Our route-clearance teams walk up to suspicious objects at the roadside because they have nothing cheap enough to send first. We want a small radio-controlled four-wheeled reconnaissance robot with a camera, built by our own depot workshop.

1. Volume: 30 a year. Cost aim: 5,000 euros each, parts and labour, so that a lost one can be replaced.
2. Stowed, it goes into a vehicle locker 520 long, 400 wide and 450 mm high. One soldier carries it: 7.5 kg at most with batteries.
3. In use the lens looks from at least 550 mm above the road. It must reach that within 5 s, turn 80 degrees to each side, and look from 80 degrees down to 40 up. Allow for a 50 g lamp at the lens.
4. It drives at 2 m/s on the flat, climbs 20 degrees, turns round within a 2 m wide track, and has 60 mm free under its belly.
5. It survives a flat drop of 0.25 m and a kerb met squarely at 2 m/s.
6. Batteries: 15 minutes of driving at full climbing load, with the camera live for an hour. Our chargers take NiMH packs of six to ten cells.
7. It works with our six-channel 72 MHz hand transmitters and 2.4 GHz video monitors. It stops within 1 s of losing the signal, and one switch stops every drive.
8. Dusty roads, up to 45 °C, splashes from puddles; no wading.
9. A driver changes batteries or a wheel at the roadside with hand tools, in 5 minutes.
10. The workshop has welding, lathes, mills, sheet-metal and woodworking machines, polymer printers and an electronics bench. Outside firms offer castings, mouldings, forgings, gear cutting, heat treatment, plating, rubber and circuit boards.

---

**What the road asks**

I start with the slope. At the 7.5 kg limit, on 75 mm wheels, 20 degrees asks 7.5 × 9.81 × sin 20° × 0.075 = 1.9 N m at the axles, before rolling drag. 2 m/s is 255 rpm at the wheel. Small motors can do that through a deep reduction, if I keep the mass down.

Steering decides the layout. Skid steering needs no linkage, but the tyres must scrub. With a 305 mm wheelbase, 258 mm track and a friction of 0.8, turning on the spot takes 73.6 × 0.8 × 0.1525 = 9 N m about the vertical. That is 35 N a side, or 5.2 N m of wheel torque in all, nearly three times the climb. So the front wheels steer, and all four drive.

Chevron tyres, 150 mm across, come from the model-truck trade. So do the shock absorbers, the steering's ball joints and the differentials' bevel gears, for which a common monster truck is the donor. I have no drawing of the gears, so their sizes stay in one table until a bought set is measured.

The price settles the structure. I count 26 nylon shapes. At an assumed 3,000 euros a mould, that is 78,000 euros, or 2,600 for each of the first year's robots. I sinter them from PA12 powder instead. Where a bearing, dowel or joint face needs accuracy, the blank carries 0.4 mm of stock and is machined.

**Power through the middle**

A motor at each axle would leave half the torque idle when one axle loses its grip. I put two brushed 550 motors on one spur gear and join both axles rigidly through a centre shaft. The ratio is 54/15 × (26/14)² × 37/13 = 35.3. Two motors at 0.035 N m and 85 % give 2.1 N m.

The motors sit 27.6 mm from the input shaft, at 45 degrees to either side, which leaves 3 mm between their 36 mm cans. Slots let each slide 0.6 mm either way to set its mesh. At the controller's 30 A they put 0.21 × 3.6 = 0.76 N m into the input shaft. A slipper clutch set to 0.8 N m should just pass a start, which tests must confirm or its setting rise, but gives when a wheel stops dead and the motors' inertia adds to that. The spur gear is acetal and carries six phenolic friction pegs. The gearbox gears are quenched and tempered 42CrMo4.

Dogbones link the gearbox to each bulkhead. They have 1 mm of plunge at each end, because a nylon tub flexes.

**Wheels, arms and a servo that must survive kerbs**

Double wishbones give 40 mm of bump and 20 mm of droop. A 0.25 m drop brings 6.8/4 × 9.81 × 0.29 = 4.8 J to each wheel. Over 40 mm that averages 120 N, so I allow a peak of 240 N. The springs store under 1 J of it, so the share of dampers and bump rubbers must be worked out before that peak is trusted. The lower arm is 11 mm deep under its two shocks and thins to 8 mm toward its ends. The 3 mm hinge pins are 420 stainless at 50 HRC.

For the kerb I allow 380 N on each tyre, an estimate to be tested. The tyre's middle lies 21 mm outside the kingpin and the toe link has a lever of 16.2 mm, so the link sees about 490 N.

The cranks turn on 6 mm posts held at both ends, by the tub above and a steel bridge below. A 10 mm servo arm drives a 20 mm lever. I estimate that standing tyres ask 0.4 N m of the servo, against 0.45 rated. A sprung V between lever and crank gives way, and so limits what a knock on one wheel puts on the servo's teeth. When both wheels strike together their forces balance through the drag link and the saver cannot help, so the cranks must be strong enough themselves. The drag link then carries 490 × 22.8/15 = 745 N; its 4 mm screws in the nylon cranks are still to be calculated.

**Getting the lens up and keeping it level**

A telescope is the obvious rival. From a deck at 179 mm, two 151 mm tubes with 40 mm of overlap would bring a lens 110 mm above them to the required height. Stowed, the camera's top would be at 452 mm, over the limit. A third tube would get under it, but adds another slide that has to run in grit. A folding mast needs only pivots. Mine is a 15 mm square aluminium tube, 305 mm between pivots, swinging 90 degrees.

A second tube makes a parallelogram, so the head stays level without another motor. Its 32 mm arms are set so that the two tubes' axes are 22.6 mm apart at both ends of the swing, well away from dead centre.

Head, lamp and tubes ask about 0.21 × 9.81 × 0.305 + 0.15 × 9.81 × 0.145 = 0.84 N m. Two servos through 3:1 gears are rated at 3.2 N m together, which leaves reserve for brush and knocks. Two springs take about 0.2 N m when it lies folded. Raised, it leans 8 degrees past upright onto rubber stops, so on level ground it stays up without a brake. On a 20 degree climb it leans 12 degrees back, so there the board must let the servos hold it. Both servos are continuous-rotation units under one position loop, closed on a potentiometer on the mast's shaft; two servos with loops of their own would fight. Their torque can crush a finger in open gears, or between the tubes, whose gap closes from 17 to under 8 mm toward either end of the swing. So a printed guard, clamped with each servo's rear ear, fills the corners above and below the mesh, 1 mm off the teeth. The gears' inner faces stay bare, 11 mm from the plates that carry the second tube, and a thin finger still fits there. The board therefore also limits these servos' current, low enough to spare a finger yet high enough to lift the lamp; tests must set the limit, and it takes some of the reserve.

The mast stands on bent 3 mm aluminium cheeks. The deck is 9 mm plywood under a 1.5 mm steel facing, which keeps the cheeks' feet from bedding into the wood. Plywood is cheap, and once the facing is drilled a team can screw things to it.

**Packs and leads**

Two six-cell packs in series drive the robot. A separate ten-cell pack feeds radio, camera and mast, so a motor start cannot pull the receiver down. The control board hangs under the deck in a gasketed box, with its leads gripped by a slit rubber seal. Leads run along the mast with a loop at each joint. The main switch's second pole cuts the board, so one switch stops everything.

**Building and opening it**

Each end is built as a module: differential, bulkhead, tower, arms, hubs. Gearbox, cranks and steering servo go into the tub, then the end modules close over the dogbones. Toe links, braces and drive packs follow. The deck is wired on the bench, screwed on, and joined by two plugs. Wheels go on last, each with one M5 nut. The drive packs slide out sideways between the tyres once their strap and plugs are open.

**Check against the brief**

- Cost: not costed; parts and hours must be priced before release. Printed nylon without moulds, truck-trade parts, hobby servos and the plywood deck serve it.
- Stowed size: met by layout. 350 mm wide with the aerial; 455 mm over the tyres and about 505 with the head's lead loop; 388 mm high.
- Mass: 6.8 kg estimated; to be weighed.
- Lens: about 635 mm with the camera level, reached in 3 s at the drive's 30 degrees a second: met. Looking 80 degrees down, the front of the lens dips to about 570 mm, enough to stay above 550 when springs and tyres settle. Tubes 30 mm shorter would let it dip to about 540 and miss by some 10 mm. Pan is 90 degrees each way, tilt 90 down and 45 up. With the lamp, tilt needs about 0.05 N m of 0.15 rated.
- Speed: met by calculation; 16,000/35.3 = 453 rpm unloaded is 3.6 m/s, and drag on the flat takes just 0.25 of the 2.1 N m, so it stays well above 2.
- Climb: to be tested on the slope, as 6.8 kg with 5 % rolling drag asks 1.95 N m against 2.1. At the full 7.5 kg it would just exceed the rating, and needs a 14-tooth motor pinion, for 2.1 × 15/14 = 2.25 N m, with the slipper reset.
- Turning: met on firm ground. The outer wheel turns 22 degrees, so 305/sin 22° plus the tyre gives a 0.88 m radius, 1.76 m across.
- Belly: 71 mm as drawn, which leaves 11 for springs and tyres to settle; to be measured at 7.5 kg, with stiffer springs if they sink further. Between the tyres, only the lower arms dip below 60 mm, close beside the wheels.
- Drop and kerb: to be tested. One front wheel striking alone at top speed may break its upper arm; I accept that, as the arm is a cheap print.
- Endurance: met by calculation; 4.2 Ah at 11 A is 23 minutes, and 1.5 Ah at 1.1 A is 80 minutes. Drive packs that have lost a fifth of their capacity still last 18 minutes, as 4.2 × 0.8 Ah at 11 A shows. Packs of 3.3 Ah would be a little lighter, but at that age they would give 14 minutes and miss the 15.
- Radio and video: met by the bought units; five of six channels are used.
- Signal loss: the speed controller stops the motors when its pulses end, and the board must end them when the radio's do; the 1 s is to be tested. The single switch is met.
- Dust, heat and splashes: to be tested. The ball bearings are sealed and the spur stage is shut in, but motors, servos and mast gears are open. At 45 °C the 12 A thermal breaker carries less; its derating must be checked against the climb's 11 A.
- Roadside changes: hand tools suffice; the 5 minutes are to be tested.

design.py (build123d, millimetres) builds the pieces and their assembly, and ends with product, the parts list, where each made piece names the folder of its shop programs. Its other words: bodies: what moves as one, the first standing still; joins: how the copies of a body hold; joints: a tree, each at 0 in the pose drawn; stops: copies that meet at the end of a range; loops: pins that close a linkage; couples: gears, screws, belts and cables; rolls: how it runs on the floor; springs: their two ends; order: each copy with the way it comes from, and how far; show: about six seconds of the product at work; along: threaded on before the wire is fixed; bends: pressed aside as the other moves; yearly: how many are made in a year; spec: the ratings, loads, sizes and flows of such a product; drives: what moves each axis; tools: tool points with their payload; harnesses: wires and cables with their ends, holds and runs, cut to length. Part 1 of 5:

FILE: design.py
"""Wheeled reconnaissance robot: a four-wheel-drive model truck with a plywood deck, a folding mast and a tilt and pan camera.

It faces -y, so its own left is +x. Both ends are the same module, turned half round. Within a module, x runs outward,
y from the axle toward the robot's middle, and z up from the floor.
"""
import math

from build123d import *


# Stance
WHEELBASE, TRACK = 305, 258
TYRE_R = 75
AXLE_Z = TYRE_R
PLAY = 0.3  # beside printed pieces that move
LEAD_IN, SEAT_PRESS = 0.4, 0.06  # chamfer of a bore; interference in a plastic seat
EDGE_BREAK = 0.3  # on cut edges that a hand meets, of pieces too large to tumble
STOCK = 0.4  # on those faces of a sintered blank that are machined
PILOT, CLEAR3, CLEAR4 = 2.3, 3.4, 4.5  # holes for 2.9 tapping screws, M3 and M4
PIN, PIN_PRESS = 2, 0.02  # cross pins of the drive line; the hole that grips an m6 pin is reamed this much under
PITCH = {2: 0.4, 3: 0.5, 4: 0.7, 5: 0.8, 12: 1}

# Wheel: sections are (radius, distance from the middle plane)
BEAD_R, RIM_HALF, RIM_WALL, RIM_LIP = 40.5, 34, 2, 1
CARCASS = [(72, 0), (71.3, 18), (69, 35), (66.5, 40), (62, 42.5), (51, 41.5), (BEAD_R, RIM_HALF)]
LINING = [(69.4, 0), (68.7, 18), (66.4, 34.5), (64.6, 38.2), (61.5, 39.9), (52, 39), (BEAD_R, RIM_HALF - 3.6)]
TREAD = [(TYRE_R - 0.5, 0), (73.9, 19), (71.6, 36), (68.6, 41), (62.5, 43.6)]
BAR_ROOT = [(60, 41.6), (65.5, 39), (67.8, 34.6), (70, 18), (70.7, 0)]
BARS, BAR_W, BAR_SWEEP, RIB_W = 19, 5.5, 21, 4
HEX_AF, HEX_L = 14, 7  # 14 mm wheel hexagon of model trucks
DISC_T, SPOKES, SPOKE_HOLE, SPOKE_R = 4, 6, 17, 25

# Suspension
LOWER_HINGE, UPPER_HINGE = Vector(14, 0, 83), Vector(24, 0, 112)
KINGPIN = Vector(108, 0, AXLE_Z)
BALL_RISE, BALL_D, BALL_NECK, BALL_SHANK = 19, 10, 9, 20
BALL_THREAD, BALL_WAIST, BALL_COLLAR, BALL_BOSS = 5, 4.2, 7, (11.5, 16)  # the neck flares to a collar that seats on the arm's boss
LOWER_BALL, UPPER_BALL = KINGPIN - Vector(0, 0, BALL_RISE), KINGPIN + Vector(0, 0, BALL_RISE)
SOCKET_D, SOCKET_IN, SOCKET_OUT, CAP_BUSH = 18.5, -3.5, 9, 14.5
CAP_D, CAP_FROM, CAP_TO, CAP_KEY, BALL_KEY = 12, 2.5, 9, 4, 2.5
BUSH_FLANGE_D, BUSH_FLANGE_T, BUSH_THROAT, BUSH_THREAD, BALL_PLAY = 16.5, 1, 9, 9, 0.03
BUSH_END = SOCKET_OUT + BUSH_FLANGE_T
ARM_T, UPPER_T, BARREL_D, HINGE_PIN = 8, 9, 9, 3
ARM_DEEP, ARM_BELLY = 11, (26, 58)  # under its shocks the lower arm is this deep, between these distances from the hinge
CROTCH_AT, CROTCH_HALF, CROTCH_R = 31, 9, 5  # where the lower arm's legs meet
LOWER_LUG, UPPER_HALF, UPPER_LUG, UPPER_WAIST = (21, 28), 16, 26, 9.5  # along the hinge pins; the waist passes between the springs
BUMP, DROOP = 24, 13  # swing of the lower arm: 40 mm up and 20 mm down at the wheel
SHOCK_FOOT, SHOCK_TOP = Vector(50, 0, 82.5), Vector(31, 0, 157)
SHOCK_Y, EYE_D, EYE_W, PIVOT = 18, 9, 6, 4
SHOCK_PIVOT, SHOCK_THREAD, SHOCK_GRIP, SHOCK_BOSS = 5, 4, 9, 10  # the dampers' screws: shoulder, thread, its length, its boss
SHOCK_SEAT = SHOCK_Y - EYE_W / 2
DAMPER_L, COLLAR_AT, SEAT_AT, SEAT_T, SEAT_PILOT = 44, 16, 9, 2, 1.5
RUBBER_D, RUBBER_L = 9, 9  # the bump rubber takes the last 10 mm of the wheel's travel
SHOCK_L = (SHOCK_TOP - SHOCK_FOOT).length
SHOCK_SHORT, SHOCK_LONG = [(SHOCK_TOP - LOWER_HINGE - (SHOCK_FOOT - LOWER_HINGE).rotate(Axis.Y, a)).length for a in (-BUMP, DROOP)]
SHOCK_SPRING = dict(wire=1.3, outer=15, active_coils=8.5, free_length=62, fitted_length=SHOCK_L - COLLAR_AT - SEAT_AT - SEAT_T)

# Bearings: bore, outside, width
WHEEL_BEARING = DIFF_BEARING = (8, 16, 5)
PINION_BEARING, BOX_BEARING = (6, 15, 5), (5, 11, 4)
WHEEL_SEATS, HUB_FLOAT = (10, 29), 0.1  # a spacer keeps the inner rings apart; the knuckle's web and the hexagon each leave HUB_FLOAT
HUB_SPACER = (WHEEL_BEARING[0] + 0.1, 10.4, WHEEL_SEATS[1] - WHEEL_SEATS[0] - WHEEL_BEARING[2])

# Bevel gears: the donor truck's spares, Traxxas 5379X and 5382X. Lengths run from the cones' apex; cup, bulkheads, yokes and pinion cups follow them.
# No drawing of them is at hand: the lengths are estimates, to be checked on a bought set before the first lot
RING_TEETH, BEVEL_TEETH, SIDE_TEETH, SPIDER_TEETH = 37, 13, 16, 10
RING_SPIGOT, RING_NOSE, RING_FACE, RING_BACK, RING_SHOULDER, RING_SCREW_R = 16.2, 5.7, 7.5, 10.5, 11, 10.3
BEVEL_SHAFT, BEVEL_SHOULDER, BEVEL_PIN_AT, BEVEL_END = 6, 20.7, 39.6, 43
SIDE_BACK, SIDE_PIN_AT, SIDE_END = 5.6, 21, 24
SEAL_D, SEAL_DEEP, SPIDER_PIN = 7.7, 1.3, 2.5
PINION_SHIM, SEAT_ROOM = (BEVEL_SHAFT + 0.05, 8, 0.3), 0.3  # shims are chosen for 0.1 of backlash; each pinion bearing lies on the rib between them, with room at its far side
PINION_SEATS, DIFF_SEAT = [BEVEL_SHOULDER + PINION_SHIM[2] + y for y in (0, 10)], RING_SHOULDER

# Half shafts and stub axles
SHAFT_Z, SHAFT_D = 97, 5
YOKE_D, YOKE_THROAT, YOKE_L, YOKE_PIN, CROSS = 14, 7.5, 14, 10.5, 8
DIFF, INNER_JOINT = Vector(0, 0, SHAFT_Z), Vector(SIDE_PIN_AT + YOKE_PIN, 0, SHAFT_Z)
BARREL_PIN, EAR_GAP = 4, CROSS + 0.3
PIN_EAR, BARREL_EAR = (5.4, 2, PIN + 0.05), (7, 3, BARREL_PIN + 0.03)  # width, radius at the tip, hole
SPLINE_AF, SPLINE_PLAY, SLEEVE_D, SLEEVE_L, SLIDER_L = 6, 0.1, 10, 48, 58
KNUCKLE_END = WHEEL_SEATS[1] + WHEEL_BEARING[2]
HEX_AT = KNUCKLE_END + HUB_FLOAT
DISC_AT, STUB_END, STUB_PIN = HEX_AT + HEX_L, HEX_AT + 18.5, HEX_AT + HEX_L / 2

# Differential cup
CUP_D, CUP_BORE, CUP_MOUTH, CUP_FLOOR, CUP_BACK = 25, RING_SPIGOT + 0.04, RING_FACE, SIDE_BACK + 0.1, RING_BACK

# Centre shafts: dogbones, whose pins slide and rock in the slots of drive cups
DRIVE_CUP_D, DRIVE_CUP_L, DRIVE_CUP_PIN, DRIVE_CUP_SEAT = 10, 15, 3.5, 7
BONE_D, BONE_NECK, BONE_TIP, BONE_AT, PLUNGE = 6, 4.4, 2, 11, 1  # a shaft's pin lies BONE_AT up its cup, with PLUNGE free beyond it
PINION_CUP = BEVEL_PIN_AT - DRIVE_CUP_PIN

# Bulkhead, tower, skid and bumper
BULK_HALF, BULK_LOW, BULK_TOP, BULK_NOSE = 17.5, 75, 119, -36
BULK_SCREWS = [(-29, 102), (32.5, 114)]  # y, z
BULK_DOWELS, BULK_DOWEL = [(-28, 114), (22, 80.5)], (3, 10)  # y, z
PINION_BOSS_D, PINION_BOSS_END, PINION_RIB = 21, 37.5, 1.25
TOWER_CENTRE = Vector(0, -5, 155)
TOWER_SCREWS = [(x, y) for x in (-9, 9) for y in (-18, 18)]
NOSE_SCREWS = [(x, y) for x in (-11, 11) for y in (26.5, 37.5)]
SKID_SCREWS = [(x, y) for x in (-5, 5) for y in (-30, 30)]
MOUNT_SCREWS = [(x, z) for x in (-6, 6) for z in (94, 108)]
BRACE_SCREWS, BRACE_Z, BRACE_T = (41, 49), 79, 3
HINGE_BOSS = 5  # for the screws that shut the hinge pins in
LOWER_PIN_SPAN, UPPER_PIN_SPAN = (BULK_NOSE + 4.7, 33.5), (4.7 - UPPER_LUG, UPPER_LUG - 2.5)
BELLY_SCREW = 82
SKID_T, MOUNT_T = 4, 4
TOWER_FOOT = 6
BUMPER_HALF, BUMPER_H, BUMPER_T, BUMPER_FIELD, BUMPER_SWEEP = 52.5, 15, 5, 18, 7
BUMPER_Y, BUMPER_Z, BUMPER_SCREW, BUMPER_BOSS = -58, 122, 14.5, 3.5
BUMPER_PEG, BUMPER_FLOAT = 6, 0.4  # one peg locates the bumper; the other has this much more room each way, in a slot
BUMPER_SLOTS, SLOT_H = [(-11, 11), (19, 33), (39, 54), (-33, -19), (-54, -39)], 3.6
NOSE_RIB, NOSE_RIBS = 1.6, (-6, 0, 6)

# Steering
STUD_RISE, CUP_REACH, ROD_D, ROD_IN, KNUCKLE_ARM = 6, 15, 3, 8, 6
STUD_D, STUD_L, STUD_NECK, STUD_FLANGE, LEVER_W = 4, 9, 3, 8, 9
WASHER4, STUD_NUT = (4.3, 9, 0.8), (STUD_D, 7, 2.2)  # ISO 7089 and ISO 4035
STUD_ROOM, KNUCKLE_RIB = 10.5, 26.5  # a rib half rings the knuckle's stud: the room inside it, for cup and box spanner, and its reach from the axle
TOE_OUT = KINGPIN + Vector(-2, 17.5, KNUCKLE_ARM / 2 + STUD_RISE)
CRANK_X, CRANK_Y, CRANK_Z, CRANK_T, CRANK_ARM, DRAG_ARM, SAVER_ARM = 26, 60, 91, 6, 24, 15, 20
LINK_PIVOT, LINK_THREAD, LINK_GRIP = 5, 4, 10  # the drag link's screws: shoulder, thread, its length
CRANK_GABLE = 2.5  # a crank's arm has the section of the saver's V, this much higher; the saver's lever rides up over it
TOE_IN = Vector(CRANK_X, CRANK_Y - CRANK_ARM, CRANK_Z + CRANK_T + STUD_RISE)
TOE_ROD_L = (TOE_OUT - TOE_IN).length - 2 * (CUP_REACH - ROD_IN)
POST_D, CRANK_BORE, CRANK_HUB, SAVER_TOP, CLIP_Z, STEER = 6, 10, 14, 103, 119, 17.5  # the cranks' swing turns the inner wheel by 29 degrees, the outer by 22
LOCK_STOP = CRANK_X - CRANK_ARM * math.sin(math.radians(STEER)) - LEVER_W / 2  # at full lock the inner wheel's crank meets the bulkhead here
POST_FLANGE_D, POST_FLANGE_T, POST_TOP, POST_STUD, POST_DOME, SHIM_T = 14, 1.5, 123.5, 10.5, (30, 3), 1  # the tub's dome over a post: diameter, wall
CAM_R, CAM_RIDGE, CAM_SLOPE, SAVER_HUB, SAVER_LEVER_T = 11, 9, 35, (17.4, 9), 5  # the saver's V runs right across its hub, and so centres it from any angle
ROD_END_W, ROD_END_REACH, SERVO_LINK_L = 6, 11.5, 30
SERVO_ARM, SERVO_ARM_T, DRAG_T, DRAG_SHOULDER = 10, 4, 3, 3.5  # the servo is geared down to the cranks, 2 to 1 at centre and 2.4 to 1 at lock
SAVER_SPRING = dict(wire=2, outer=22, active_coils=2, free_length=24, fitted_length=CLIP_Z - SHIM_T - SAVER_TOP)  # 92 N: the saver gives at 1.4 N m; steering takes 0.8, the stalled servo gives 2.6
TAIL_TOP, TAIL_BOLTS, BRIDGE_T, TOE_BAR_T = 83, [(-6, 45), (6, 45)], 4, 7  # the front tail carries the bridge under the posts, the rear one the toe bar
BRIDGE_TOP, TOE_BAR_H = TAIL_TOP + BRIDGE_T, TOE_IN.Z - STUD_RISE - TAIL_TOP
STEER_SERVO_Y = -52.5

# Servos: case length, width, above and below the ears, length over the ears, axis off the middle, ear holes
SERVO = dict(long=40.4, wide=20, up=10, down=26.7, ears=54.5, off=10.1, hole=4.4, holes=[(x, y) for x in (-34.85, 14.65) for y in (-5, 5)])
MINI = dict(long=32, wide=17, up=7, down=24, ears=46, off=8, hole=3.2, holes=[(-27.5, 0), (11.5, 0)])
SERVO_EAR, SERVO_BOSS, SERVO_SPLINE, SPLINE_TOP, MINI_HORN, HORN_PITCH = 2.5, 1.6, 5.9, 16, 13, 6  # 25-tooth servo spline
STEER_SERVO_Z = SAVER_TOP + ROD_END_W + SPLINE_TOP

# Tub and what it carries
TUB_TOP, TUB_END, TRAY_FLOOR, TRAY_IN, TRAY_OUT, TRAY_FRONT, TRAY_REAR, TUNNEL = 122, 130, 98, 19.5, 67.5, -62, 76, 16
PACK = (47.4, 136, 24)  # six sub-C cells
PACK_X, PACK_Y, PACK_CAP, PACK_LEAD_Z = (TRAY_IN + TRAY_OUT) / 2, (TRAY_FRONT + TRAY_REAR) / 2, 3, 109
TRAY_LIP, TRAY_STOP = 5, 34  # outboard of the stop a tray's front wall is only a lip, and the pack's leads leave over it
RAIL_Y, RAIL_Z, RAIL_HALF, RAIL = -5, 136, 43, 4  # the rail that leads are tied to, ahead of the motors
PACK_R, STRAP_W, STRAP_T, BRACE_WINDOW = 10, 10, 1.2, (6, 10)  # window: height of its middle, width
STRAP_WAY, AUX_R = STRAP_T + PLAY, 7
WING_X, WING_Y, WING_SCREW = 44, 96, 10

# Gearbox, slipper and motors
MODULE, SHIFT, FACE, BACKLASH = 0.8, 0.3, 6, 0.08
PINION_TEETH, GEAR_TEETH, MOTOR_TEETH, SPUR_TEETH = 14, 26, 15, 54
STAGE = MODULE * (PINION_TEETH + GEAR_TEETH) / 2
LAY_Z, INPUT_Z = SHAFT_Z + STAGE, SHAFT_Z + 2 * STAGE
BOX_FRONT, BOX_L, BOX_WALL, BOX_HALF, BOX_LOW, PLATE_T = 40, 34, 6, 15.9, 81, 3
BOX_REAR = BOX_FRONT + BOX_L
END_FLOAT = 0.3  # of the gears between their bearings
ANVIL_WAY, RING_RELIEF = 7, (8.5, 0.6)  # behind each sealed bearing: the hole through which the press backs its inner ring, and the relief for that ring
GEAR_L, GEAR_PIN, GEAR_HUB, GEAR_BOSS = (BOX_L - END_FLOAT) / 2 - BOX_WALL, 8.7, 9, 0.5
BOX_SCREWS = [(x, z) for x in (-11, 11) for z in (85.5, 124.5)]
BOX_DOWEL, BOX_PIN = 12.5, (2.5, 24)  # the dowels run from the front half, through the rear one, into the motor plate
BOX_SIDE_SCREW = (3.5, 109.5)  # from the end face, height
MOTOR_WAYS = [Vector(s, 0, 1).normalized() for s in (1, -1)]
MOTORS = [Vector(0, BOX_REAR, INPUT_Z) + w * MODULE * (MOTOR_TEETH + SPUR_TEETH) / 2 for w in MOTOR_WAYS]
MOTOR_D, MOTOR_L, MOTOR_BOSS, MOTOR_SHAFT, MOTOR_FLAT, MOTOR_SCREW, MOTOR_TAB = 36, 57, 13, 3.175, 1.3, 12.5, 13  # 550 motor face
MESH_TRAVEL = 0.6  # each motor slides this far to and from the spur gear, and is clamped at 0.15 of backlash
SPUR_Y, MOTOR_HUB, SLIPPER_D, SLIPPER_L, PRESSURE_T = 84, 5, 32, 5.5, 3
PADS, PAD_D, PAD_R, PAD_T = 6, 5, 12.5, 1  # friction pegs, which turn with the spur gear and stand PAD_T proud of both its sides
PAD_SPOTS = [Vector(PAD_R, 0, 0).rotate(Axis.Z, 360 * k / PADS) for k in range(PADS)]
SLIPPER_Y, SLIPPER_PIN = SPUR_Y - PAD_T - SLIPPER_L, 2
SLIPPER_SPRING = dict(wire=1.3, outer=8, active_coils=3, free_length=12, fitted_length=8.8)  # 100 N; the nut is set by measured torque, to slip at 0.8 N m
SLIPPER_SPRING_Y = SPUR_Y + FACE + PAD_T + PRESSURE_T
PLATE_PIN_Y = SLIPPER_SPRING_Y - PIN
SLIPPER_NUT_Y = SLIPPER_SPRING_Y + SLIPPER_SPRING["fitted_length"]
COVER_WALL, COVER_GAP, COVER_SCREW, COVER_BACK = 1.2, 1.1, (20, 100), SLIPPER_SPRING_Y + 1
FRONT_GEARS, REAR_GEARS = BOX_FRONT + BOX_L / 2 - GEAR_L, BOX_FRONT + BOX_L / 2 + GEAR_L
DRIVE_CUPS = [(PINION_CUP - WHEELBASE / 2, 1), (BOX_FRONT - 1, -1), (BOX_REAR + PLATE_T + 1, 1), (WHEELBASE / 2 - PINION_CUP, -1)]  # y of the foot, way of the mouth
BONE_PINS = [y + s * BONE_AT for y, s in DRIVE_CUPS]
OUTPUT_PINS, OUTPUT_ENDS = [[y + s * up for y, s in DRIVE_CUPS[1:3]] for up in (DRIVE_CUP_PIN, DRIVE_CUP_SEAT)]
SHAFTS = {  # from y, to y, cross holes
    "input": (FRONT_GEARS - 3.8, SLIPPER_NUT_Y + 7, [REAR_GEARS - GEAR_PIN, SLIPPER_Y + SLIPPER_PIN, PLATE_PIN_Y]),
    "lay": (FRONT_GEARS - 3.8, REAR_GEARS + 3.8, [FRONT_GEARS + GEAR_PIN, REAR_GEARS - GEAR_PIN]),
    "output": (*OUTPUT_ENDS, [FRONT_GEARS + GEAR_PIN, *OUTPUT_PINS]),
}
INPUT_THREAD = 10

# Deck
DECK_W, DECK_FRONT, DECK_REAR, DECK_Z, DECK_T, FACING_T = 112, -190, 50, 168.5, 9, 1.5
DECK_TOP = DECK_Z + DECK_T + FACING_T
DECK_POSTS, SPACER_D = [(-15, -32), (15, -32)], 8
DECK_SCREWS = [(s * SHOCK_TOP.X, -WHEELBASE / 2) for s in (-1, 1)]
AUX_PACK, AUX_Y, AUX_FLOOR, AUX_SCREWS = (84, 62, 17), 16.5, 3, [(49, 18), (-49, -18)]  # ten 2/3 A cells
AERIAL_AT, AERIAL_R, AERIAL_TIP, GROMMET_D = (-47, -66), 66, 16, 5
LEAD_HOLE, SUPPLY_HOLE, LEAD_GROMMET = (47.5, -46), (29, -23.5), (5, 8)  # ways for leads; their grommets' bore and outside
RECEIVER, RECEIVER_AT = (36, 24, 13), (-4, -49)

# The board hangs face down under the deck, in a box with a lid of its own
BOARD, BOARD_AT = (82, 44, 1.6), Vector(0, -99.5, DECK_Z - 5)
BOARD_HOLES = [(x, y) for x in (-37, 37) for y in (-18, 18)]
BOARD_SCREWS = [(x, BOARD_AT.Y + y) for x, y in BOARD_HOLES]
BAY_WALL, BAY_RIM, LID_LOW, GASKET_T, GASKET_W, GASKET_SQUEEZE = 2, 146, 133, 3, 4, 1
GLAND, GLAND_LIP, GLAND_Z = (74, 10, 4), 1.5, BAY_RIM + 5  # the rubber seal in the rear wall: length, height, thickness
BAY_SIDE, BAY_FRONT, BAY_REAR = (BOARD[0] + 1 + BAY_WALL) / 2, BOARD_AT.Y - (BOARD[1] + 1 + BAY_WALL) / 2, BOARD_AT.Y + (BOARD[1] + 1 + GLAND[2]) / 2 + GLAND_LIP  # the middles of the walls
GLAND_WAYS = {"Right loom": (-31, 3.3), "Mast": (-22, 4.3), "Receiver": (-14, 3.3), "Chassis loom": (14, 5.3), "Electronics supply": (23, 4.4), "Left loom": (31, 4.1)}  # x, size: 0.1 under the bundle's
BOX_PEG = Vector(-51, BAY_REAR + 6, 142)  # the mast's bundle is tied to it, so that a pull on its loop ends there
LID_SCREWS, LID_LUG = [(s * x, y) for s in (-1, 1) for x, y in ((14, BAY_FRONT - 5.5), (40.5, BAY_REAR + 6))], (6.5, 5)  # lug: diameter, height
GASKET_Z = BAY_RIM + GASKET_SQUEEZE - GASKET_T

# Mast
MAST_PIVOT, MAST_L, MAST_ANGLE, MAST_SWING = Vector(0, -75, 224), 305, 8, 90
MAST_TUBE, MAST_WALL, MAST_END, MAST_SHAFT, MAST_PIN, LINK_PIN, BUSH_D = 15, 1.5, 8, 8, 3, 5, 8
LEVEL_ARM, FORK_GAP, SHEET = 32, 19, 3
FORK_HALF = FORK_GAP / 2 + SHEET
HEAD_PIN_END, CLIP_GROOVE = FORK_HALF + 2.5, (4, FORK_HALF + 0.1, 0.8)  # DIN 6799 groove: diameter, place, width
CHEEK_X, CHEEK_FRONT, CHEEK_REAR, CHEEK_TOP, CHEEK_FOOT = 39.5, -158, -30, 241, 20
CHEEK_BOLTS, CLINCH_HOLE = [(27, -138), (27, -44)], 5.4
CHEEK_TIES, TIE_SLOT = {"loom": (-68, 198), "servo": (-102, 209), "mast": (-136, 196)}, (5, 3, 7)  # y, z between two slots; their length, width and distance
MAST_TEETH, SERVO_TEETH, MAST_FACE, MAST_HUB, MAST_HUB_FILLET = 54, 18, 4, 16, 1  # module 1, with hardened flanks
MAST_GEAR_X = CHEEK_X - SPLINE_TOP
MAST_GEAR_L, MAST_GEAR_PIN, MAST_GEAR_HOLES = SPLINE_TOP - 1.2, 9.5, (6, 10, 16.5)  # holes: number, size, radius
MAST_JOURNAL, MAST_SHAFT_ENDS = MAST_SHAFT - 0.05, (-CHEEK_X - SHEET - 1, CHEEK_X + SHEET + 6)
POT_SCREW, POT_LIP, POT_FLAT = 13.5, 0.6, 3  # the flat that turns the potentiometer, from the shaft's axis
GUARD_T, GUARD_GAP, GUARD_HALF = 1.2, 1, 16  # the mast gears' guards: foot under the servo's ear, distance from the teeth, half the height
SPRING_ANCHOR, SPRING_ARM, SPRING_X, SPOOL = Vector(0, -142, 250), 25, 17, (12, 9, 6.5)  # spool: diameter, width, waist
FOOT_FRONT, POST_FRONT, POST_REAR, FOOT_H, TOE_H, TIE_BAR = -180, -150, -94, 14, 7, 31
FOOT_REAR, FOOT_BOLTS, POST_BOLTS = -101, (-168, -129), (-141, -108)
SPOOL_GROOVE = (3.2, SPRING_X + SPOOL[1] / 2 + 0.1, 0.7)  # DIN 6799 groove: diameter, place, width
SPOOL_PIN_END, SPOOL_SPACER = SPOOL_GROOVE[1] + 1.7, (4.2, 8, SPRING_X - (SPOOL[1] + MAST_TUBE) / 2)
BUFFER_D, BUFFER_L, REST_ARM, STOP_ARM, TAIL_ARM, MAST_TAIL = 12, 18, 50, 15, 34, 38


def slant(angle):
    """The direction that rises from the robot's rear by this angle."""
    return Vector(0, math.cos(math.radians(angle)), math.sin(math.radians(angle)))


ALONG, ACROSS = slant(MAST_ANGLE), slant(MAST_ANGLE + 90)
LEVEL_OFFSET = slant(MAST_ANGLE + MAST_SWING / 2 + 90) * LEVEL_ARM
LEVEL_PIVOT, HEAD_PIVOT = MAST_PIVOT + LEVEL_OFFSET, MAST_PIVOT + ALONG * MAST_L
MESH_ANGLE = MAST_ANGLE + 90 + 11 * 360 / MAST_TEETH
MAST_SERVO = MAST_PIVOT + slant(MESH_ANGLE) * (MAST_TEETH + SERVO_TEETH) / 2
SPRING_HOOK = MAST_PIVOT + ALONG * SPRING_ARM
REST = MAST_PIVOT + ALONG * REST_ARM - ACROSS * (MAST_TUBE + BUFFER_D) / 2
STOP = LEVEL_PIVOT + slant(MAST_ANGLE + MAST_SWING) * STOP_ARM + slant(MAST_ANGLE + MAST_SWING + 90) * (MAST_TUBE + BUFFER_D) / 2
TAIL_STOP = MAST_PIVOT - slant(MAST_ANGLE + MAST_SWING) * TAIL_ARM - slant(MAST_ANGLE + MAST_SWING + 90) * (MAST_TUBE + BUFFER_D) / 2

# Head
HEAD_Z, BRACKET_T, BRACKET_X, BRACKET_W, BRACKET_TOP, HEAD_SCREW = 293.75, 3, 35, 23, 334.75, 5.5
TILT = Vector(BRACKET_X, 217.25, 322.75)
BRACKET_Y = TILT.Y + MINI["off"]
PAN, PAN_ANGLE = Vector(4.5, TILT.Y - MINI["off"], 335.75), -20
STAND_H, STAND_FLANGE, STAND_NECK, JAM_NUT, HORN_D = 12.3, 7.5, 7, 3.2, 17
CAMERA, CAMERA_SCREWS = (27, 25, 24), (21, 18)
CAMERA_AT = PAN + Vector(0, 0, MINI_HORN + STAND_H + JAM_NUT)
VIDEO_AERIAL = (Vector(10, 11, 5), Vector(54, 58, -7))
TIE_X, TIE_EYE = (BRACKET_X + 7, BRACKET_X + 13), 3.6

X, Y, Z = Vector(1, 0, 0), Vector(0, 1, 0), Vector(0, 0, 1)
ORIGIN = Vector(0, 0, 0)
SIDES = (1, -1)

# Holes in printed pieces for screws that cut their own thread and for inserts, in each piece's own coordinates: mouth, way in, size, depth
CORE4, INSERT = 3.3, (BALL_THREAD, 6, 10)  # insert: thread, outside, length
PILOTS = {
    "Lower arm": [(LOWER_BALL - LOWER_HINGE - X * BALL_NECK, -X, INSERT[1], INSERT[2] + 2), *[(SHOCK_FOOT - LOWER_HINGE + Y * s * SHOCK_SEAT, -Y * s, CORE4, SHOCK_GRIP) for s in SIDES]],
    "Upper arm": [(UPPER_BALL - UPPER_HINGE - X * BALL_NECK, -X, INSERT[1], INSERT[2] + 2)],
    "Shock tower": [(Vector(a * SHOCK_TOP.X, b * SHOCK_SEAT, SHOCK_TOP.Z - BULK_TOP), -Y * b, CORE4, SHOCK_GRIP + 2) for a in SIDES for b in SIDES] + [(TOWER_CENTRE - Z * BULK_TOP, Y, CORE4, 10)],
    "Bellcrank": [(-Y * DRAG_ARM, Z, CORE4, LINK_GRIP)],
    "Saver arm": [(Vector(-SAVER_ARM, 0, SAVER_TOP + ROD_END_W - CRANK_Z), Z, PILOT, SAVER_LEVER_T)],
    "Gearbox half": [(Vector(s * BOX_HALF, BOX_SIDE_SCREW[1] - SHAFT_Z, BOX_SIDE_SCREW[0]), -X * s, PILOT, 10) for s in SIDES],
}

# Tapped holes: mouth, way in, thread, depth
TAPS = {
    "Cap bush": [(Z * BUSH_END, -Z, CAP_D, BUSH_THREAD)],
    "Servo arm": [(X * SERVO_ARM, Z, 3, SERVO_ARM_T + 1)],
    "Steering bridge": [(Vector(x, y, 0), Z, 4, BRIDGE_T + 1.5) for x, y in TAIL_BOLTS],
    "Toe bar": [*[(Vector(x, y - TOE_IN.Y, 0), Z, 4, TOE_BAR_T + 1.5) for x, y in TAIL_BOLTS], *[(Vector(s * CRANK_X, 0, TOE_BAR_H), -Z, STUD_D, STUD_L + 1) for s in SIDES]],
    "Diff cup": [(Vector(RING_SCREW_R, 0, -CUP_MOUTH).rotate(Axis.Z, a), Z, 2, 6) for a in (45, 135, 225, 315)],
    "Motor pinion": [(Vector(0, -5, MOTOR_HUB / 2), Y, 3, 5)],
    "Crank post": [(ORIGIN, -Z, 3, 7)],
    "Mast foot": [(Vector(0, y - POST_FRONT, 0), Z, 4, high + 1.5) for y, high in zip(FOOT_BOLTS, (TOE_H, FOOT_H))],
    "Nut plate": [(Y * b, Z, 3, SHEET + 1.5) for _, b in SERVO["holes"][:2]],
    "Left cheek": [(Vector(0, 0, MAST_PIVOT.Z - DECK_TOP) + slant(45) * s * POT_SCREW, X, 2, SHEET + 1) for s in SIDES],
    "Head bracket": [(Vector(BRACKET_X, -a - MINI["off"], TILT.Z - HEAD_Z), X, 3, BRACKET_T + 1) for a, b in MINI["holes"]],
}
SPACERS = {"Deck post": DECK_Z - TUB_TOP, "Rest bar": 2 * CHEEK_X, "Stop bar": FORK_GAP}
TAPS |= {name: [(ORIGIN, Z, 4, 9), (Z * length, -Z, 4, 9)] if length > 25 else [(ORIGIN, Z, 4, length + 1.5)] for name, length in SPACERS.items()}


# ---------------------------------------------------------------- features
def at(origin, z=Z, x=None):
    """The place whose z and x axes point these ways."""
    return Plane(origin=Vector(origin), x_dir=x, z_dir=z).location


def rod(start, end, d, mode=Mode.ADD):
    start, end = Vector(start), Vector(end)
    with Locations(at((start + end) / 2, end - start)):
        Cylinder(d / 2, (end - start).length, mode=mode)


def bore(start, end, d):
    rod(start, end, d, Mode.SUBTRACT)


def seat(mouth, way, d, depth):
    """A bore with a lead-in at its mouth."""
    bore(mouth, Vector(mouth) + way * depth, d)
    with Locations(at(Vector(mouth) + way * LEAD_IN / 2, way)):
        Cone(d / 2 + LEAD_IN, d / 2, LEAD_IN, mode=Mode.SUBTRACT)


def piloted(name):
    for mouth, way, d, depth in PILOTS[name]:
        bore(mouth, mouth + way * depth, d)


def tapped(name):
    for mouth, way, d, depth in TAPS[name]:
        bore(mouth, mouth + way * (depth + 2 * PITCH[d]), d - PITCH[d])
        bore(mouth, mouth + way * depth, d)


def block(xs, ys, zs, mode=Mode.ADD):
    with Locations(tuple(sum(span) / 2 for span in (xs, ys, zs))):
        Box(*(abs(span[1] - span[0]) for span in (xs, ys, zs)), mode=mode)


def outline(points, r=0):
    with BuildSketch() as sketch:
        with BuildLine():
            Polyline(*points, close=True)
        make_face()
        if r:
            fillet(sketch.vertices(), r)
    return sketch.sketch


def both_ways(half):
    """An outline's points, from those on one side of its middle."""
    return [*half, *[(-a, b) for a, b in reversed(half)]]


def oblong(a, b, width):
    a, b = Vector(a), Vector(b)
    with BuildSketch() as sketch:
        SlotCenterPoint((a + b) / 2, b, width)
    return sketch.sketch


def hexagon(across):
    with BuildSketch() as sketch:
        RegularPolygon(across / 2, 6, major_radius=False)
    return sketch.sketch


def slab(sketch, plane, start, end, mode=Mode.ADD):
    """The sketch on the plane, extruded between two distances along its normal."""
    extrude(plane.offset(start) * sketch, amount=end - start, dir=plane.z_dir, mode=mode)


def turned(points, mode=Mode.ADD, plane=Plane.XY):
    """A body of revolution through (radius, height) points."""
    revolve(plane * (Plane.XZ * outline(points)), Axis(plane.origin, plane.z_dir), mode=mode)


def bar(d, start, end, edge=LEAD_IN):
    turned([(0, start), (d / 2 - edge, start), (d / 2, start + edge), (d / 2, end - edge), (d / 2 - edge, end), (0, end)])


def tooth_gap(module, teeth, shift, backlash=BACKLASH):
    """The gap between two involute teeth of 20 degrees, on the x axis."""
    pitch_r, pressure = module * teeth / 2, math.radians(20)
    base, root, top = pitch_r * math.cos(pressure), pitch_r + module * (shift - 1.25), pitch_r + module * (shift + 1.05)
    half = (math.pi / 2 - 2 * shift * math.tan(pressure) + backlash / module) / teeth - (math.tan(pressure) - pressure)

    def flank(r, side):
        roll = math.acos(min(base / r, 1))
        angle = half + math.tan(roll) - roll
        return r * math.cos(angle), side * r * math.sin(angle)

    low = base if base > root + 0.05 else root
    with BuildSketch() as gap:
        with BuildLine():
            for side in SIDES:
                Spline(*[flank(low + (top - low) * k / 4, side) for k in range(5)])
                if low > root:
                    Line(flank(root, side), flank(low, side))
            Line(flank(root, 1), flank(root, -1))
            Polyline(flank(top, 1), (top + module / 2, 0), flank(top, -1))
        make_face()
    return gap.sketch


def tip_r(module, teeth, shift):
    return module * (teeth / 2 + 1 + shift)


def spur_teeth(module, teeth, shift, start, end):
    gap = tooth_gap(module, teeth, shift)
    with BuildSketch() as gaps:
        with PolarLocations(0, teeth):
            add(gap)
    slab(gaps.sketch, Plane.XY, start, end, Mode.SUBTRACT)


def bevel_gear(module, teeth, mate, shift, face, back):
    """A straight bevel gear with its apex at the origin. back: its section from the teeth's heel round to their toe."""
    cone, reach = math.atan2(teeth, mate), module * math.hypot(teeth, mate) / 2
    line, normal = Vector(math.sin(cone), 0, math.cos(cone)), Vector(math.cos(cone), 0, -math.sin(cone))
    tip, root, toe = line * reach + normal * module * (1 + shift), line * reach + normal * module * (shift - 1.45), 1 - face / reach
    turned([(p.X, p.Z) for p in (root * toe, tip * toe, tip, root)] + back)
    virtual = teeth / math.cos(cone)
    heel = Plane(line * reach - normal * module * virtual / 2, normal, line) * tooth_gap(module, virtual, shift, 0.12).wire()
    gap = Solid.make_loft([heel.transform_geometry(Matrix([[f, 0, 0, 0], [0, f, 0, 0], [0, 0, f, 0]])) for f in (toe - 0.1, 1.1)], True)
    with PolarLocations(0, teeth):
        add(gap, mode=Mode.SUBTRACT)


def spline_points(d):
    """The 25-tooth servo spline."""
    return [tuple(Vector(d / 2 - 0.25 * (k % 2), 0).rotate(Axis.Z, k * 360 / 50))[:2] for k in range(50)]


# ---------------------------------------------------------------- wheel
def arcs(points):
    for k in range(0, len(points) - 2, 2):
        ThreePointArc(*points[k:k + 3])


def tyre_section(half):
    """The face inside a tyre's section, closed across its two ends."""
    other = [(r, -w) for r, w in half]
    with BuildSketch() as section:
        with BuildLine():
            ThreePointArc(other[2], half[0], half[2])
            arcs(half[2:])
            arcs(other[2:])
            Line(half[-1], other[-1])
        make_face()
    return Plane.XZ * section.sketch


def make_tyre():
    sweep = math.radians(BAR_SWEEP)
    lying = Plane(ORIGIN, X, (0, -math.cos(sweep), math.sin(sweep)))
    crest, root = [[(math.sqrt(r ** 2 - (w * math.tan(sweep)) ** 2), w / math.cos(sweep)) for r, w in line] for line in (TREAD, BAR_ROOT)]
    with BuildPart() as lug:
        with BuildSketch(lying):
            with BuildLine():
                arcs(crest)
                Polyline(crest[-1], *root, crest[0])
            make_face()
        extrude(amount=BAR_W / 2, dir=Y.rotate(Axis.Z, 7), both=True)
    with BuildPart() as tyre:
        revolve(tyre_section(CARCASS), Axis.Z)
        turned([(BAR_ROOT[-1][0], -RIB_W / 2), (TYRE_R, -RIB_W / 2 + 0.3), (TYRE_R, RIB_W / 2 - 0.3), (BAR_ROOT[-1][0], RIB_W / 2)])
        with PolarLocations(0, BARS, start_angle=1):
            add(lug.part)
        with PolarLocations(0, BARS, start_angle=1 + 180 / BARS):
            add(lug.part.mirror(Plane.XY))
        revolve(tyre_section(LINING), Axis.Z, mode=Mode.SUBTRACT)
    return tyre.part


def make_foam():
    with BuildPart() as foam:
        Cylinder(LINING[2][0] + 0.8, 2 * LINING[-1][1] - 0.8)
        Hole(BEAD_R - 1)
    return foam.part


def make_rim():
    disc = KINGPIN.X + DISC_AT - TRACK / 2
    inside, edge = BEAD_R - RIM_WALL, RIM_HALF + 1.5
    with BuildPart() as rim:
        turned([(inside - 1, -18), (inside, -22), (inside, 3 - edge), (inside + 1.5, -edge), (BEAD_R + RIM_LIP, -edge), (BEAD_R + RIM_LIP, -RIM_HALF - 1.1), (BEAD_R, -RIM_HALF), (BEAD_R, RIM_HALF), (BEAD_R + RIM_LIP, RIM_HALF + 1.1),
                (BEAD_R + RIM_LIP, edge), (inside, edge), (inside - 1, edge - 2), (inside - 1, disc + 8), (12, disc + DISC_T), (0, disc + DISC_T), (0, disc - 6), (11, disc - 6), (12, disc), (inside - 1, disc + 4)])
        slab(hexagon(HEX_AF + 0.2), Plane.XY, disc - 6, disc, Mode.SUBTRACT)
        seat(Z * disc, Z, 5.3, DISC_T)
        with PolarLocations(SPOKE_R, SPOKES):
            Cylinder(SPOKE_HOLE / 2, 2 * edge, mode=Mode.SUBTRACT)
        bore((-BEAD_R - 1, 0, 0), (BEAD_R + 1, 0, 0), 3)  # vents
    return rim.part


WHEEL_HEX = [(5.2, 0), (5.2, 0.5)]


def make_hub_spacer():
    return make_ring(*HUB_SPACER)


def make_wheel_hex():
    with BuildPart() as hub:
        slab(hexagon(HEX_AF), Plane.XY, WHEEL_HEX[1][1], HEX_L)
        rod(ORIGIN, Z, 2 * WHEEL_HEX[0][0])
        seat(ORIGIN, Z, WHEEL_BEARING[0], HEX_L)
        bore((0, -HEX_AF, HEX_L / 2), (0, HEX_AF, HEX_L / 2), PIN)
    return hub.part


SPIGOT_R = BEVEL_SHAFT / 2 - 0.02
SPIGOT = [(SPIGOT_R - LEAD_IN, YOKE_THROAT), (SPIGOT_R, YOKE_THROAT + LEAD_IN), (SPIGOT_R, YOKE_L)]  # in a yoke's bore
STUB_AXLE = [(YOKE_D / 2, -BARREL_EAR[0] / 2), (YOKE_D / 2, WHEEL_SEATS[0] - 0.5), (5.2, WHEEL_SEATS[0] - 0.5), (5.2, WHEEL_SEATS[0]), (WHEEL_BEARING[0] / 2, WHEEL_SEATS[0]),
             (WHEEL_BEARING[0] / 2, DISC_AT - 1), (3.5, DISC_AT - 0.5), (2.5, DISC_AT - 0.5), (2.5, STUB_END - 0.6), (1.9, STUB_END)]
STUB_THREAD = 9.5


def closed(profile):
    """An outer profile, closed on the axis."""
    return [(0, profile[0][1]), *profile, (0, profile[-1][1])]


def make_stub_axle():
    with BuildPart() as axle:
        fork(STUB_AXLE, BARREL_EAR)
        bore((0, -5, STUB_PIN), (0, 5, STUB_PIN), PIN - PIN_PRESS)
    return axle.part


# ---------------------------------------------------------------- suspension
def make_knuckle():
    tip, (_, outside, wide) = TOE_OUT - KINGPIN, WHEEL_BEARING
    nose = tip.X - STUD_ROOM / 2
    with BuildPart() as knuckle:
        turned(closed([(12, 2), (12, 13), (11, 17), (11, KNUCKLE_END)]), plane=Plane.YZ)
        for s in SIDES:
            rod((SOCKET_IN, 0, s * BALL_RISE), (SOCKET_OUT, 0, s * BALL_RISE), SOCKET_D)
        block((2, SOCKET_OUT), (-8.5, 8.5), (-BALL_RISE, BALL_RISE))
        slab(outline([(16, 7), (8, KNUCKLE_RIB), (tip.X, KNUCKLE_RIB), (tip.X, tip.Y), (2, 7)], 1), Plane.XY, -KNUCKLE_ARM, KNUCKLE_ARM)
        slab(outline([(8, 7), (8, KNUCKLE_RIB), (nose, KNUCKLE_RIB), (nose, 13)], 5), Plane.XY, -KNUCKLE_ARM / 2, KNUCKLE_ARM / 2)
        for s in SIDES:
            bore((tip.X, tip.Y, s * KNUCKLE_ARM / 2), (tip.X, tip.Y, s * KNUCKLE_ARM), STUD_ROOM)
        bore(ORIGIN, X * (WHEEL_SEATS[0] - 0.5), outside + 1)
        turned(closed([(13, nose), (13, SOCKET_IN - 0.5), (11, -0.5), (outside / 2, 3.5)]), Mode.SUBTRACT, Plane.YZ)  # room for the half shaft to swing
        bore(ORIGIN, X * KNUCKLE_END, outside - 3)
        seat(X * (WHEEL_SEATS[0] - 0.5), X, outside - SEAT_PRESS, wide + 0.5)
        seat(X * KNUCKLE_END, -X, outside - SEAT_PRESS, wide + HUB_FLOAT)
        for s in SIDES:
            mouth = Vector(SOCKET_OUT, 0, s * BALL_RISE)
            bore(mouth, mouth - X * (SOCKET_OUT - SOCKET_IN), CAP_BUSH + 0.1)
            bore(mouth, mouth + X * KNUCKLE_END, BUSH_FLANGE_D + PLAY)
        bore((tip.X, tip.Y, -KNUCKLE_ARM), (tip.X, tip.Y, KNUCKLE_ARM), STUD_D + 0.1)
    return knuckle.part


BALL_FLAT, BALL_RELIEF = 4.5, (4, 1.3)  # the thread's relief: diameter, width
BALL_STEM = [(BALL_THREAD / 2 - 0.6, -BALL_SHANK), (BALL_THREAD / 2, 0.6 - BALL_SHANK), (BALL_THREAD / 2, -BALL_NECK), (BALL_COLLAR / 2, -BALL_NECK), (BALL_COLLAR / 2, 0.5 - BALL_NECK),
             (BALL_WAIST / 2, -6.2), (BALL_WAIST / 2, -math.sqrt(BALL_D ** 2 - BALL_WAIST ** 2) / 2)]


def make_pivot_ball():
    with BuildPart() as ball:
        Sphere(BALL_D / 2)
        turned(closed(BALL_STEM))
        clip_groove(BALL_RELIEF[0], -BALL_NECK, -BALL_RELIEF[1])
        bore(Z * BALL_FLAT, Z * BALL_D, BALL_D)
        slab(hexagon(BALL_KEY), Plane.XY, BALL_FLAT - 3, BALL_FLAT, Mode.SUBTRACT)
        bore(Z * BALL_FLAT, Z * (BALL_FLAT - 4), BALL_KEY - 0.05)
    return ball.part


BALL_CAP = [(CAP_D / 2 - 0.6, CAP_FROM), (CAP_D / 2, CAP_FROM + 0.6), (CAP_D / 2, CAP_TO - 0.6), (CAP_D / 2 - 0.6, CAP_TO)]
CAP_CONE = (BALL_D / 2 + BALL_PLAY) * math.sqrt(2) - CAP_FROM


def make_ball_cap():
    with BuildPart() as cap:
        turned([(0, CAP_FROM + CAP_CONE), (CAP_CONE, CAP_FROM), *BALL_CAP, (0, CAP_TO)])
        slab(hexagon(CAP_KEY), Plane.XY, CAP_FROM, CAP_TO, Mode.SUBTRACT)
    return cap.part


BUSH_OUTSIDE = [(CAP_BUSH / 2 - 0.8, SOCKET_IN), (CAP_BUSH / 2, SOCKET_IN + 0.8), (CAP_BUSH / 2, SOCKET_OUT), (BUSH_FLANGE_D / 2, SOCKET_OUT), (BUSH_FLANGE_D / 2, BUSH_END)]
BUSH_CORE, BUSH_FLARE = BUSH_THREAD + 1.6 * PITCH[CAP_D], 1  # depths of the tapping hole, and of the cone that the ball's neck swings in


def make_cap_bush():
    with BuildPart() as bush:  # the ball's socket: seat, retaining lip and the cap's thread in one piece of metal
        turned([(BUSH_THROAT / 2, SOCKET_IN + BUSH_FLARE), (BUSH_THROAT / 2 + BUSH_FLARE, SOCKET_IN), *BUSH_OUTSIDE, (BUSH_THROAT / 2, BUSH_END)])
        Sphere(BALL_D / 2 + BALL_PLAY, mode=Mode.SUBTRACT)
        bore(Z * BUSH_END, Z * (BUSH_END - BUSH_CORE), CAP_D - PITCH[CAP_D])
        bore(Z * BUSH_END, Z * (BUSH_END - BUSH_THREAD), CAP_D)
    return bush.part


def ball_boss(ball):
    """An arm's end, round the insert of its pivot ball."""
    d, length = BALL_BOSS
    turned(closed([(d / 2 - 1.5, 0), (d / 2, 1.5), (d / 2, length - 4), (d / 2 - 2.5, length)]), plane=Plane(ball - X * BALL_NECK, z_dir=-X))


def make_lower_arm():
    ball, foot = LOWER_BALL - LOWER_HINGE, SHOCK_FOOT - LOWER_HINGE
    lying, end = Plane(ORIGIN, ball, ball.cross(Y)), ball.length - 12
    (near, far), lug, top = LOWER_LUG, SHOCK_SEAT - SHOCK_GRIP, ARM_T / 2
    edge = [(CROTCH_AT, CROTCH_HALF), (9, near), (0, near), (0, far), (10, far), (end, 4)]
    with BuildPart() as arm:
        with BuildSketch() as plan:
            add(outline([*edge, *[(a, -b) for a, b in reversed(edge)]]))
            fillet(plan.vertices().group_by(Axis.X)[-2], CROTCH_R)
        slab(plan.sketch, lying, top - ARM_DEEP, top)
        slab(outline([(0, top), (0, -top), *[(a, top - ARM_DEEP) for a in ARM_BELLY], (end, -top), (end, top)]), Plane(ORIGIN, ball, -Y), -far, far, Mode.INTERSECT)
        slab(oblong((49, 0), (57, 0), 7), lying, -ARM_T, ARM_T, Mode.SUBTRACT)
        slab(outline([(30, -lug), (47, -lug), (47, lug), (30, lug)]), lying, 1, ARM_T, Mode.SUBTRACT)  # under the half shaft
        for s in SIDES:
            rod(Y * s * near, Y * s * far, BARREL_D)
            slab(oblong((foot.X - 1.8, foot.Z - 7), (foot.X, foot.Z), SHOCK_BOSS), Plane.XZ, *sorted((s * lug, s * SHOCK_SEAT)))
        slab(outline([(30, -lug - 2.5), (33.3, -lug), (33.3, lug), (30, lug + 2.5)]), Plane.XY, -2.5, ARM_T, Mode.SUBTRACT)  # for the half shaft's fork at full bump
        ball_boss(ball)
        bore(-Y * far, Y * far, HINGE_PIN + 0.2)
        piloted("Lower arm")
    return arm.part

def make_upper_arm():
    ball = UPPER_BALL - UPPER_HINGE
    root = ball - X * (BALL_NECK + INSERT[2])
    lying = Plane(ORIGIN, root, root.cross(Y))
    edge = [(0, UPPER_HALF), (4, UPPER_HALF), (12, UPPER_WAIST), (42, UPPER_WAIST), (root.length, 6.5), (root.length + 6, 4)]
    with BuildPart() as arm:
        with BuildSketch() as plan:
            add(outline([*edge, *[(a, -b) for a, b in reversed(edge)]]))
            fillet(plan.vertices().group_by(Axis.X)[2], 12)
        slab(plan.sketch, lying, 1 - UPPER_T / 2, 1 + UPPER_T / 2)
        turned(closed([(4.5, 6), (YOKE_D / 2 + 1, 10), (YOKE_D / 2 + 1, 25), (4.5, 35)]), Mode.SUBTRACT, Plane(lying.z_dir * -8.6, z_dir=root))  # for the half shaft's fork at full droop
        rod(-Y * UPPER_HALF, Y * UPPER_HALF, BALL_BOSS[0])
        ball_boss(ball)
        bore(-Y * UPPER_HALF, Y * UPPER_HALF, HINGE_PIN + 0.2)
        piloted("Upper arm")
    return arm.part


def make_lower_hinge_pin():
    return make_pin(HINGE_PIN, LOWER_PIN_SPAN[1] - LOWER_PIN_SPAN[0])


def make_upper_hinge_pin():
    return make_pin(HINGE_PIN, UPPER_PIN_SPAN[1] - UPPER_PIN_SPAN[0])


def damper_eye():
    rod(-Y * (EYE_W / 2 - 0.1), Y * (EYE_W / 2 - 0.1), EYE_D)
    bore(-Y * EYE_W, Y * EYE_W, SHOCK_PIVOT + 0.1)


def make_damper_body():
    with BuildPart() as body:
        turned(closed([(2.5, 0), (2.5, 5.5), (6, 5.5), (7, 6.5), (7, 11), (6, 11), (6, COLLAR_AT - 3), (8, COLLAR_AT - 3), (8, COLLAR_AT), (6, COLLAR_AT), (6, DAMPER_L - 2), (4.5, DAMPER_L)]))
        damper_eye()
        bore(Z * 12, Z * (DAMPER_L - 4), 9)
        bore(Z * 12, Z * DAMPER_L, 3.06)
    return body.part


def make_damper_rod():
    stop, piston = SHOCK_SHORT - DAMPER_L, SHOCK_LONG - DAMPER_L + 4
    with BuildPart() as piston_rod:
        turned(closed([(2.5, 0), (2.5, SEAT_AT - 3), (4.5, SEAT_AT - 1.5), (4.5, SEAT_AT), (2.5, SEAT_AT), (2.5, stop), (1.5, stop), (1.5, piston), (4.45, piston), (4.45, piston + 2.5)]))
        damper_eye()
    return piston_rod.part


def make_spring_seat():
    with BuildPart() as retainer:
        turned(closed([(6.5, 0), (7.5, 1), (7.5, SEAT_T), (6, SEAT_T), (5.6, SEAT_T + SEAT_PILOT)]))
        slab(oblong((0, 0), (10, 0), 3 + PLAY), Plane.XY, 0, SEAT_T + 2, Mode.SUBTRACT)
        Hole(2.6)
    return retainer.part


def coil(spring):
    with BuildPart() as tube:
        rod(ORIGIN, Z * spring["fitted_length"], spring["outer"])
        bore(ORIGIN, Z * spring["fitted_length"], spring["outer"] - 2 * spring["wire"])
    return tube.part


def make_shock_spring():
    return coil(SHOCK_SPRING)


# ---------------------------------------------------------------- half shaft
YOKE = [(YOKE_D / 2, -PIN_EAR[0] / 2), (YOKE_D / 2, YOKE_L - 1.5), (YOKE_D / 2 - 1.5, YOKE_L)]
SLEEVE = [STUB_AXLE[0], (YOKE_D / 2, 9.5), (SLEEVE_D / 2, 12), (SLEEVE_D / 2, SLEEVE_L)]


def fork(profile, ear):
    """A universal joint's fork, its pin along y through the origin."""
    wide, tip, hole = ear
    turned(closed(profile))
    with BuildSketch() as waste:
        with Locations((0, YOKE_THROAT - YOKE_D / 2)):
            Rectangle(YOKE_D + 1, YOKE_D)
        with Locations((0, (YOKE_D + 2 - wide) / 2)):
            RectangleRounded(wide, YOKE_D + 2, tip, mode=Mode.SUBTRACT)
    slab(waste.sketch, Plane.XZ, -YOKE_D, YOKE_D, Mode.SUBTRACT)
    block((-YOKE_D, YOKE_D), (-EAR_GAP / 2, EAR_GAP / 2), (-wide, YOKE_THROAT), Mode.SUBTRACT)
    bore(-Y * YOKE_D, Y * YOKE_D, hole)


def make_yoke():
    with BuildPart() as yoke:
        fork(YOKE, PIN_EAR)
        seat(Z * YOKE_L, -Z, BEVEL_SHAFT, YOKE_L - YOKE_THROAT)
        bore((0, -YOKE_D, YOKE_PIN), (0, YOKE_D, YOKE_PIN), PIN - PIN_PRESS)
    return yoke.part


def make_shaft_sleeve():
    with BuildPart() as sleeve:
        fork(SLEEVE, BARREL_EAR)
        seat(Z * SLEEVE_L, -Z, SPLINE_AF, LEAD_IN)
        slab(hexagon(SPLINE_AF + SPLINE_PLAY), Plane.XY, YOKE_THROAT, SLEEVE_L, Mode.SUBTRACT)
    return sleeve.part


SLIDER_NOSE = [(SPLINE_AF / 2 - LEAD_IN, SLIDER_L), (SPLINE_AF / 2 + 0.6, SLIDER_L - 1)]


def make_shaft_slider():
    with BuildPart() as slider:
        turned(closed([*SPIGOT, (SLIDER_NOSE[1][0], YOKE_L), *SLIDER_NOSE[::-1]]))
        slab(hexagon(SPLINE_AF), Plane.XY, 0, SLIDER_L, Mode.INTERSECT)
        bore((0, -5, YOKE_PIN), (0, 5, YOKE_PIN), PIN)
    return slider.part


def make_joint_block():
    with BuildPart() as cross:
        Box(CROSS, CROSS, CROSS)
        bore(-X * CROSS, X * CROSS, PIN - PIN_PRESS)
        bore(-Y * CROSS, Y * CROSS, BARREL_PIN)
    return cross.part


BARREL_GROUND, BARREL_HOLE = BARREL_PIN - 0.02, PIN + 0.03


def make_joint_barrel():
    """Runs right through a joint's block; the long pin crosses it and locks it there."""
    with BuildPart() as barrel:
        bar(BARREL_GROUND, -YOKE_D / 2, YOKE_D / 2)
        bore(-X * CROSS, X * CROSS, BARREL_HOLE)
    return barrel.part


# ---------------------------------------------------------------- differential
JOURNAL_END = DIFF_SEAT + DIFF_BEARING[2]
JOURNAL = [(5, RING_BACK), (5, RING_SHOULDER), (4, RING_SHOULDER), (4, JOURNAL_END - LEAD_IN), (4 - LEAD_IN, JOURNAL_END)]
DIFF_CUP = [(CUP_D / 2 - LEAD_IN, -CUP_MOUTH), (CUP_D / 2, LEAD_IN - CUP_MOUTH), (CUP_D / 2, CUP_BACK - 2), (CUP_D / 2 - 2, CUP_BACK), *JOURNAL]


def make_diff_cup():
    with BuildPart() as cup:
        turned(closed(DIFF_CUP))
        seat(-Z * CUP_MOUTH, Z, CUP_BORE, CUP_MOUTH + CUP_FLOOR)
        bore(ORIGIN, Z * (CUP_FLOOR + SEAL_DEEP), SEAL_D)
        bore(ORIGIN, Z * JOURNAL_END, BEVEL_SHAFT)
        bore(-Y * CUP_D, Y * CUP_D, SPIDER_PIN - PIN_PRESS)
        tapped("Diff cup")
    return cup.part


def make_ring_gear():
    with BuildPart() as gear:
        bevel_gear(1, RING_TEETH, BEVEL_TEETH, -SHIFT, 5, [(17.5, RING_BACK), *JOURNAL, (0, JOURNAL_END), (0, RING_NOSE), (RING_SPIGOT / 2, RING_NOSE), (RING_SPIGOT / 2, RING_FACE), (12.9, RING_FACE)])
        bore(ORIGIN, Z * (RING_NOSE + SEAL_DEEP), SEAL_D)
        bore(ORIGIN, Z * JOURNAL_END, BEVEL_SHAFT)
        with Locations(Z * RING_BACK), PolarLocations(RING_SCREW_R, 4, start_angle=45):
            CounterBoreHole(1.1, 2.05, 1.8)
    return gear.part


def make_bevel_pinion():
    r = BEVEL_SHAFT / 2
    with BuildPart() as gear:
        bevel_gear(1, BEVEL_TEETH, RING_TEETH, SHIFT, 5, [(4.2, 19.3), (4.2, BEVEL_SHOULDER), (r, BEVEL_SHOULDER), (r, BEVEL_END - 7.5), (r - 0.02, BEVEL_END - 7), (r - 0.02, BEVEL_END - 0.4), (r - 0.4, BEVEL_END), (0, BEVEL_END), (0, 14.1)])
        bore((0, -5, BEVEL_PIN_AT), (0, 5, BEVEL_PIN_AT), PIN)
    return gear.part


def make_side_gear():
    r = BEVEL_SHAFT / 2 - 0.025
    with BuildPart() as gear:
        bevel_gear(MODULE, SIDE_TEETH, SPIDER_TEETH, -SHIFT, 2.4, [(5.4, SIDE_BACK), (r, SIDE_BACK), (r, SIDE_END - 0.6), (r - 0.4, SIDE_END), (0, SIDE_END), (0, 3.6)])
        bore((-5, 0, SIDE_PIN_AT), (5, 0, SIDE_PIN_AT), PIN)
    return gear.part


def make_spider_gear():
    with BuildPart() as gear:
        bevel_gear(MODULE, SPIDER_TEETH, SIDE_TEETH, SHIFT, 2.4, [(2.5, 7.6), (0, 7.6), (0, 4.7)])
        bore(ORIGIN, Z * 8, SPIDER_PIN + 0.06)
    return gear.part


# ---------------------------------------------------------------- end modules
DOWEL_SLIP, DOWEL_GRIP, DOWEL_DEEP = BULK_DOWEL[0] + 0.03, BULK_DOWEL[0] - 0.03, BULK_DOWEL[1] / 2 + 1.5
PINION_GROOVES = [(y, y + PINION_BEARING[2] + SEAT_ROOM) for y in (PINION_SEATS[0] - SEAT_ROOM, PINION_SEATS[1])]
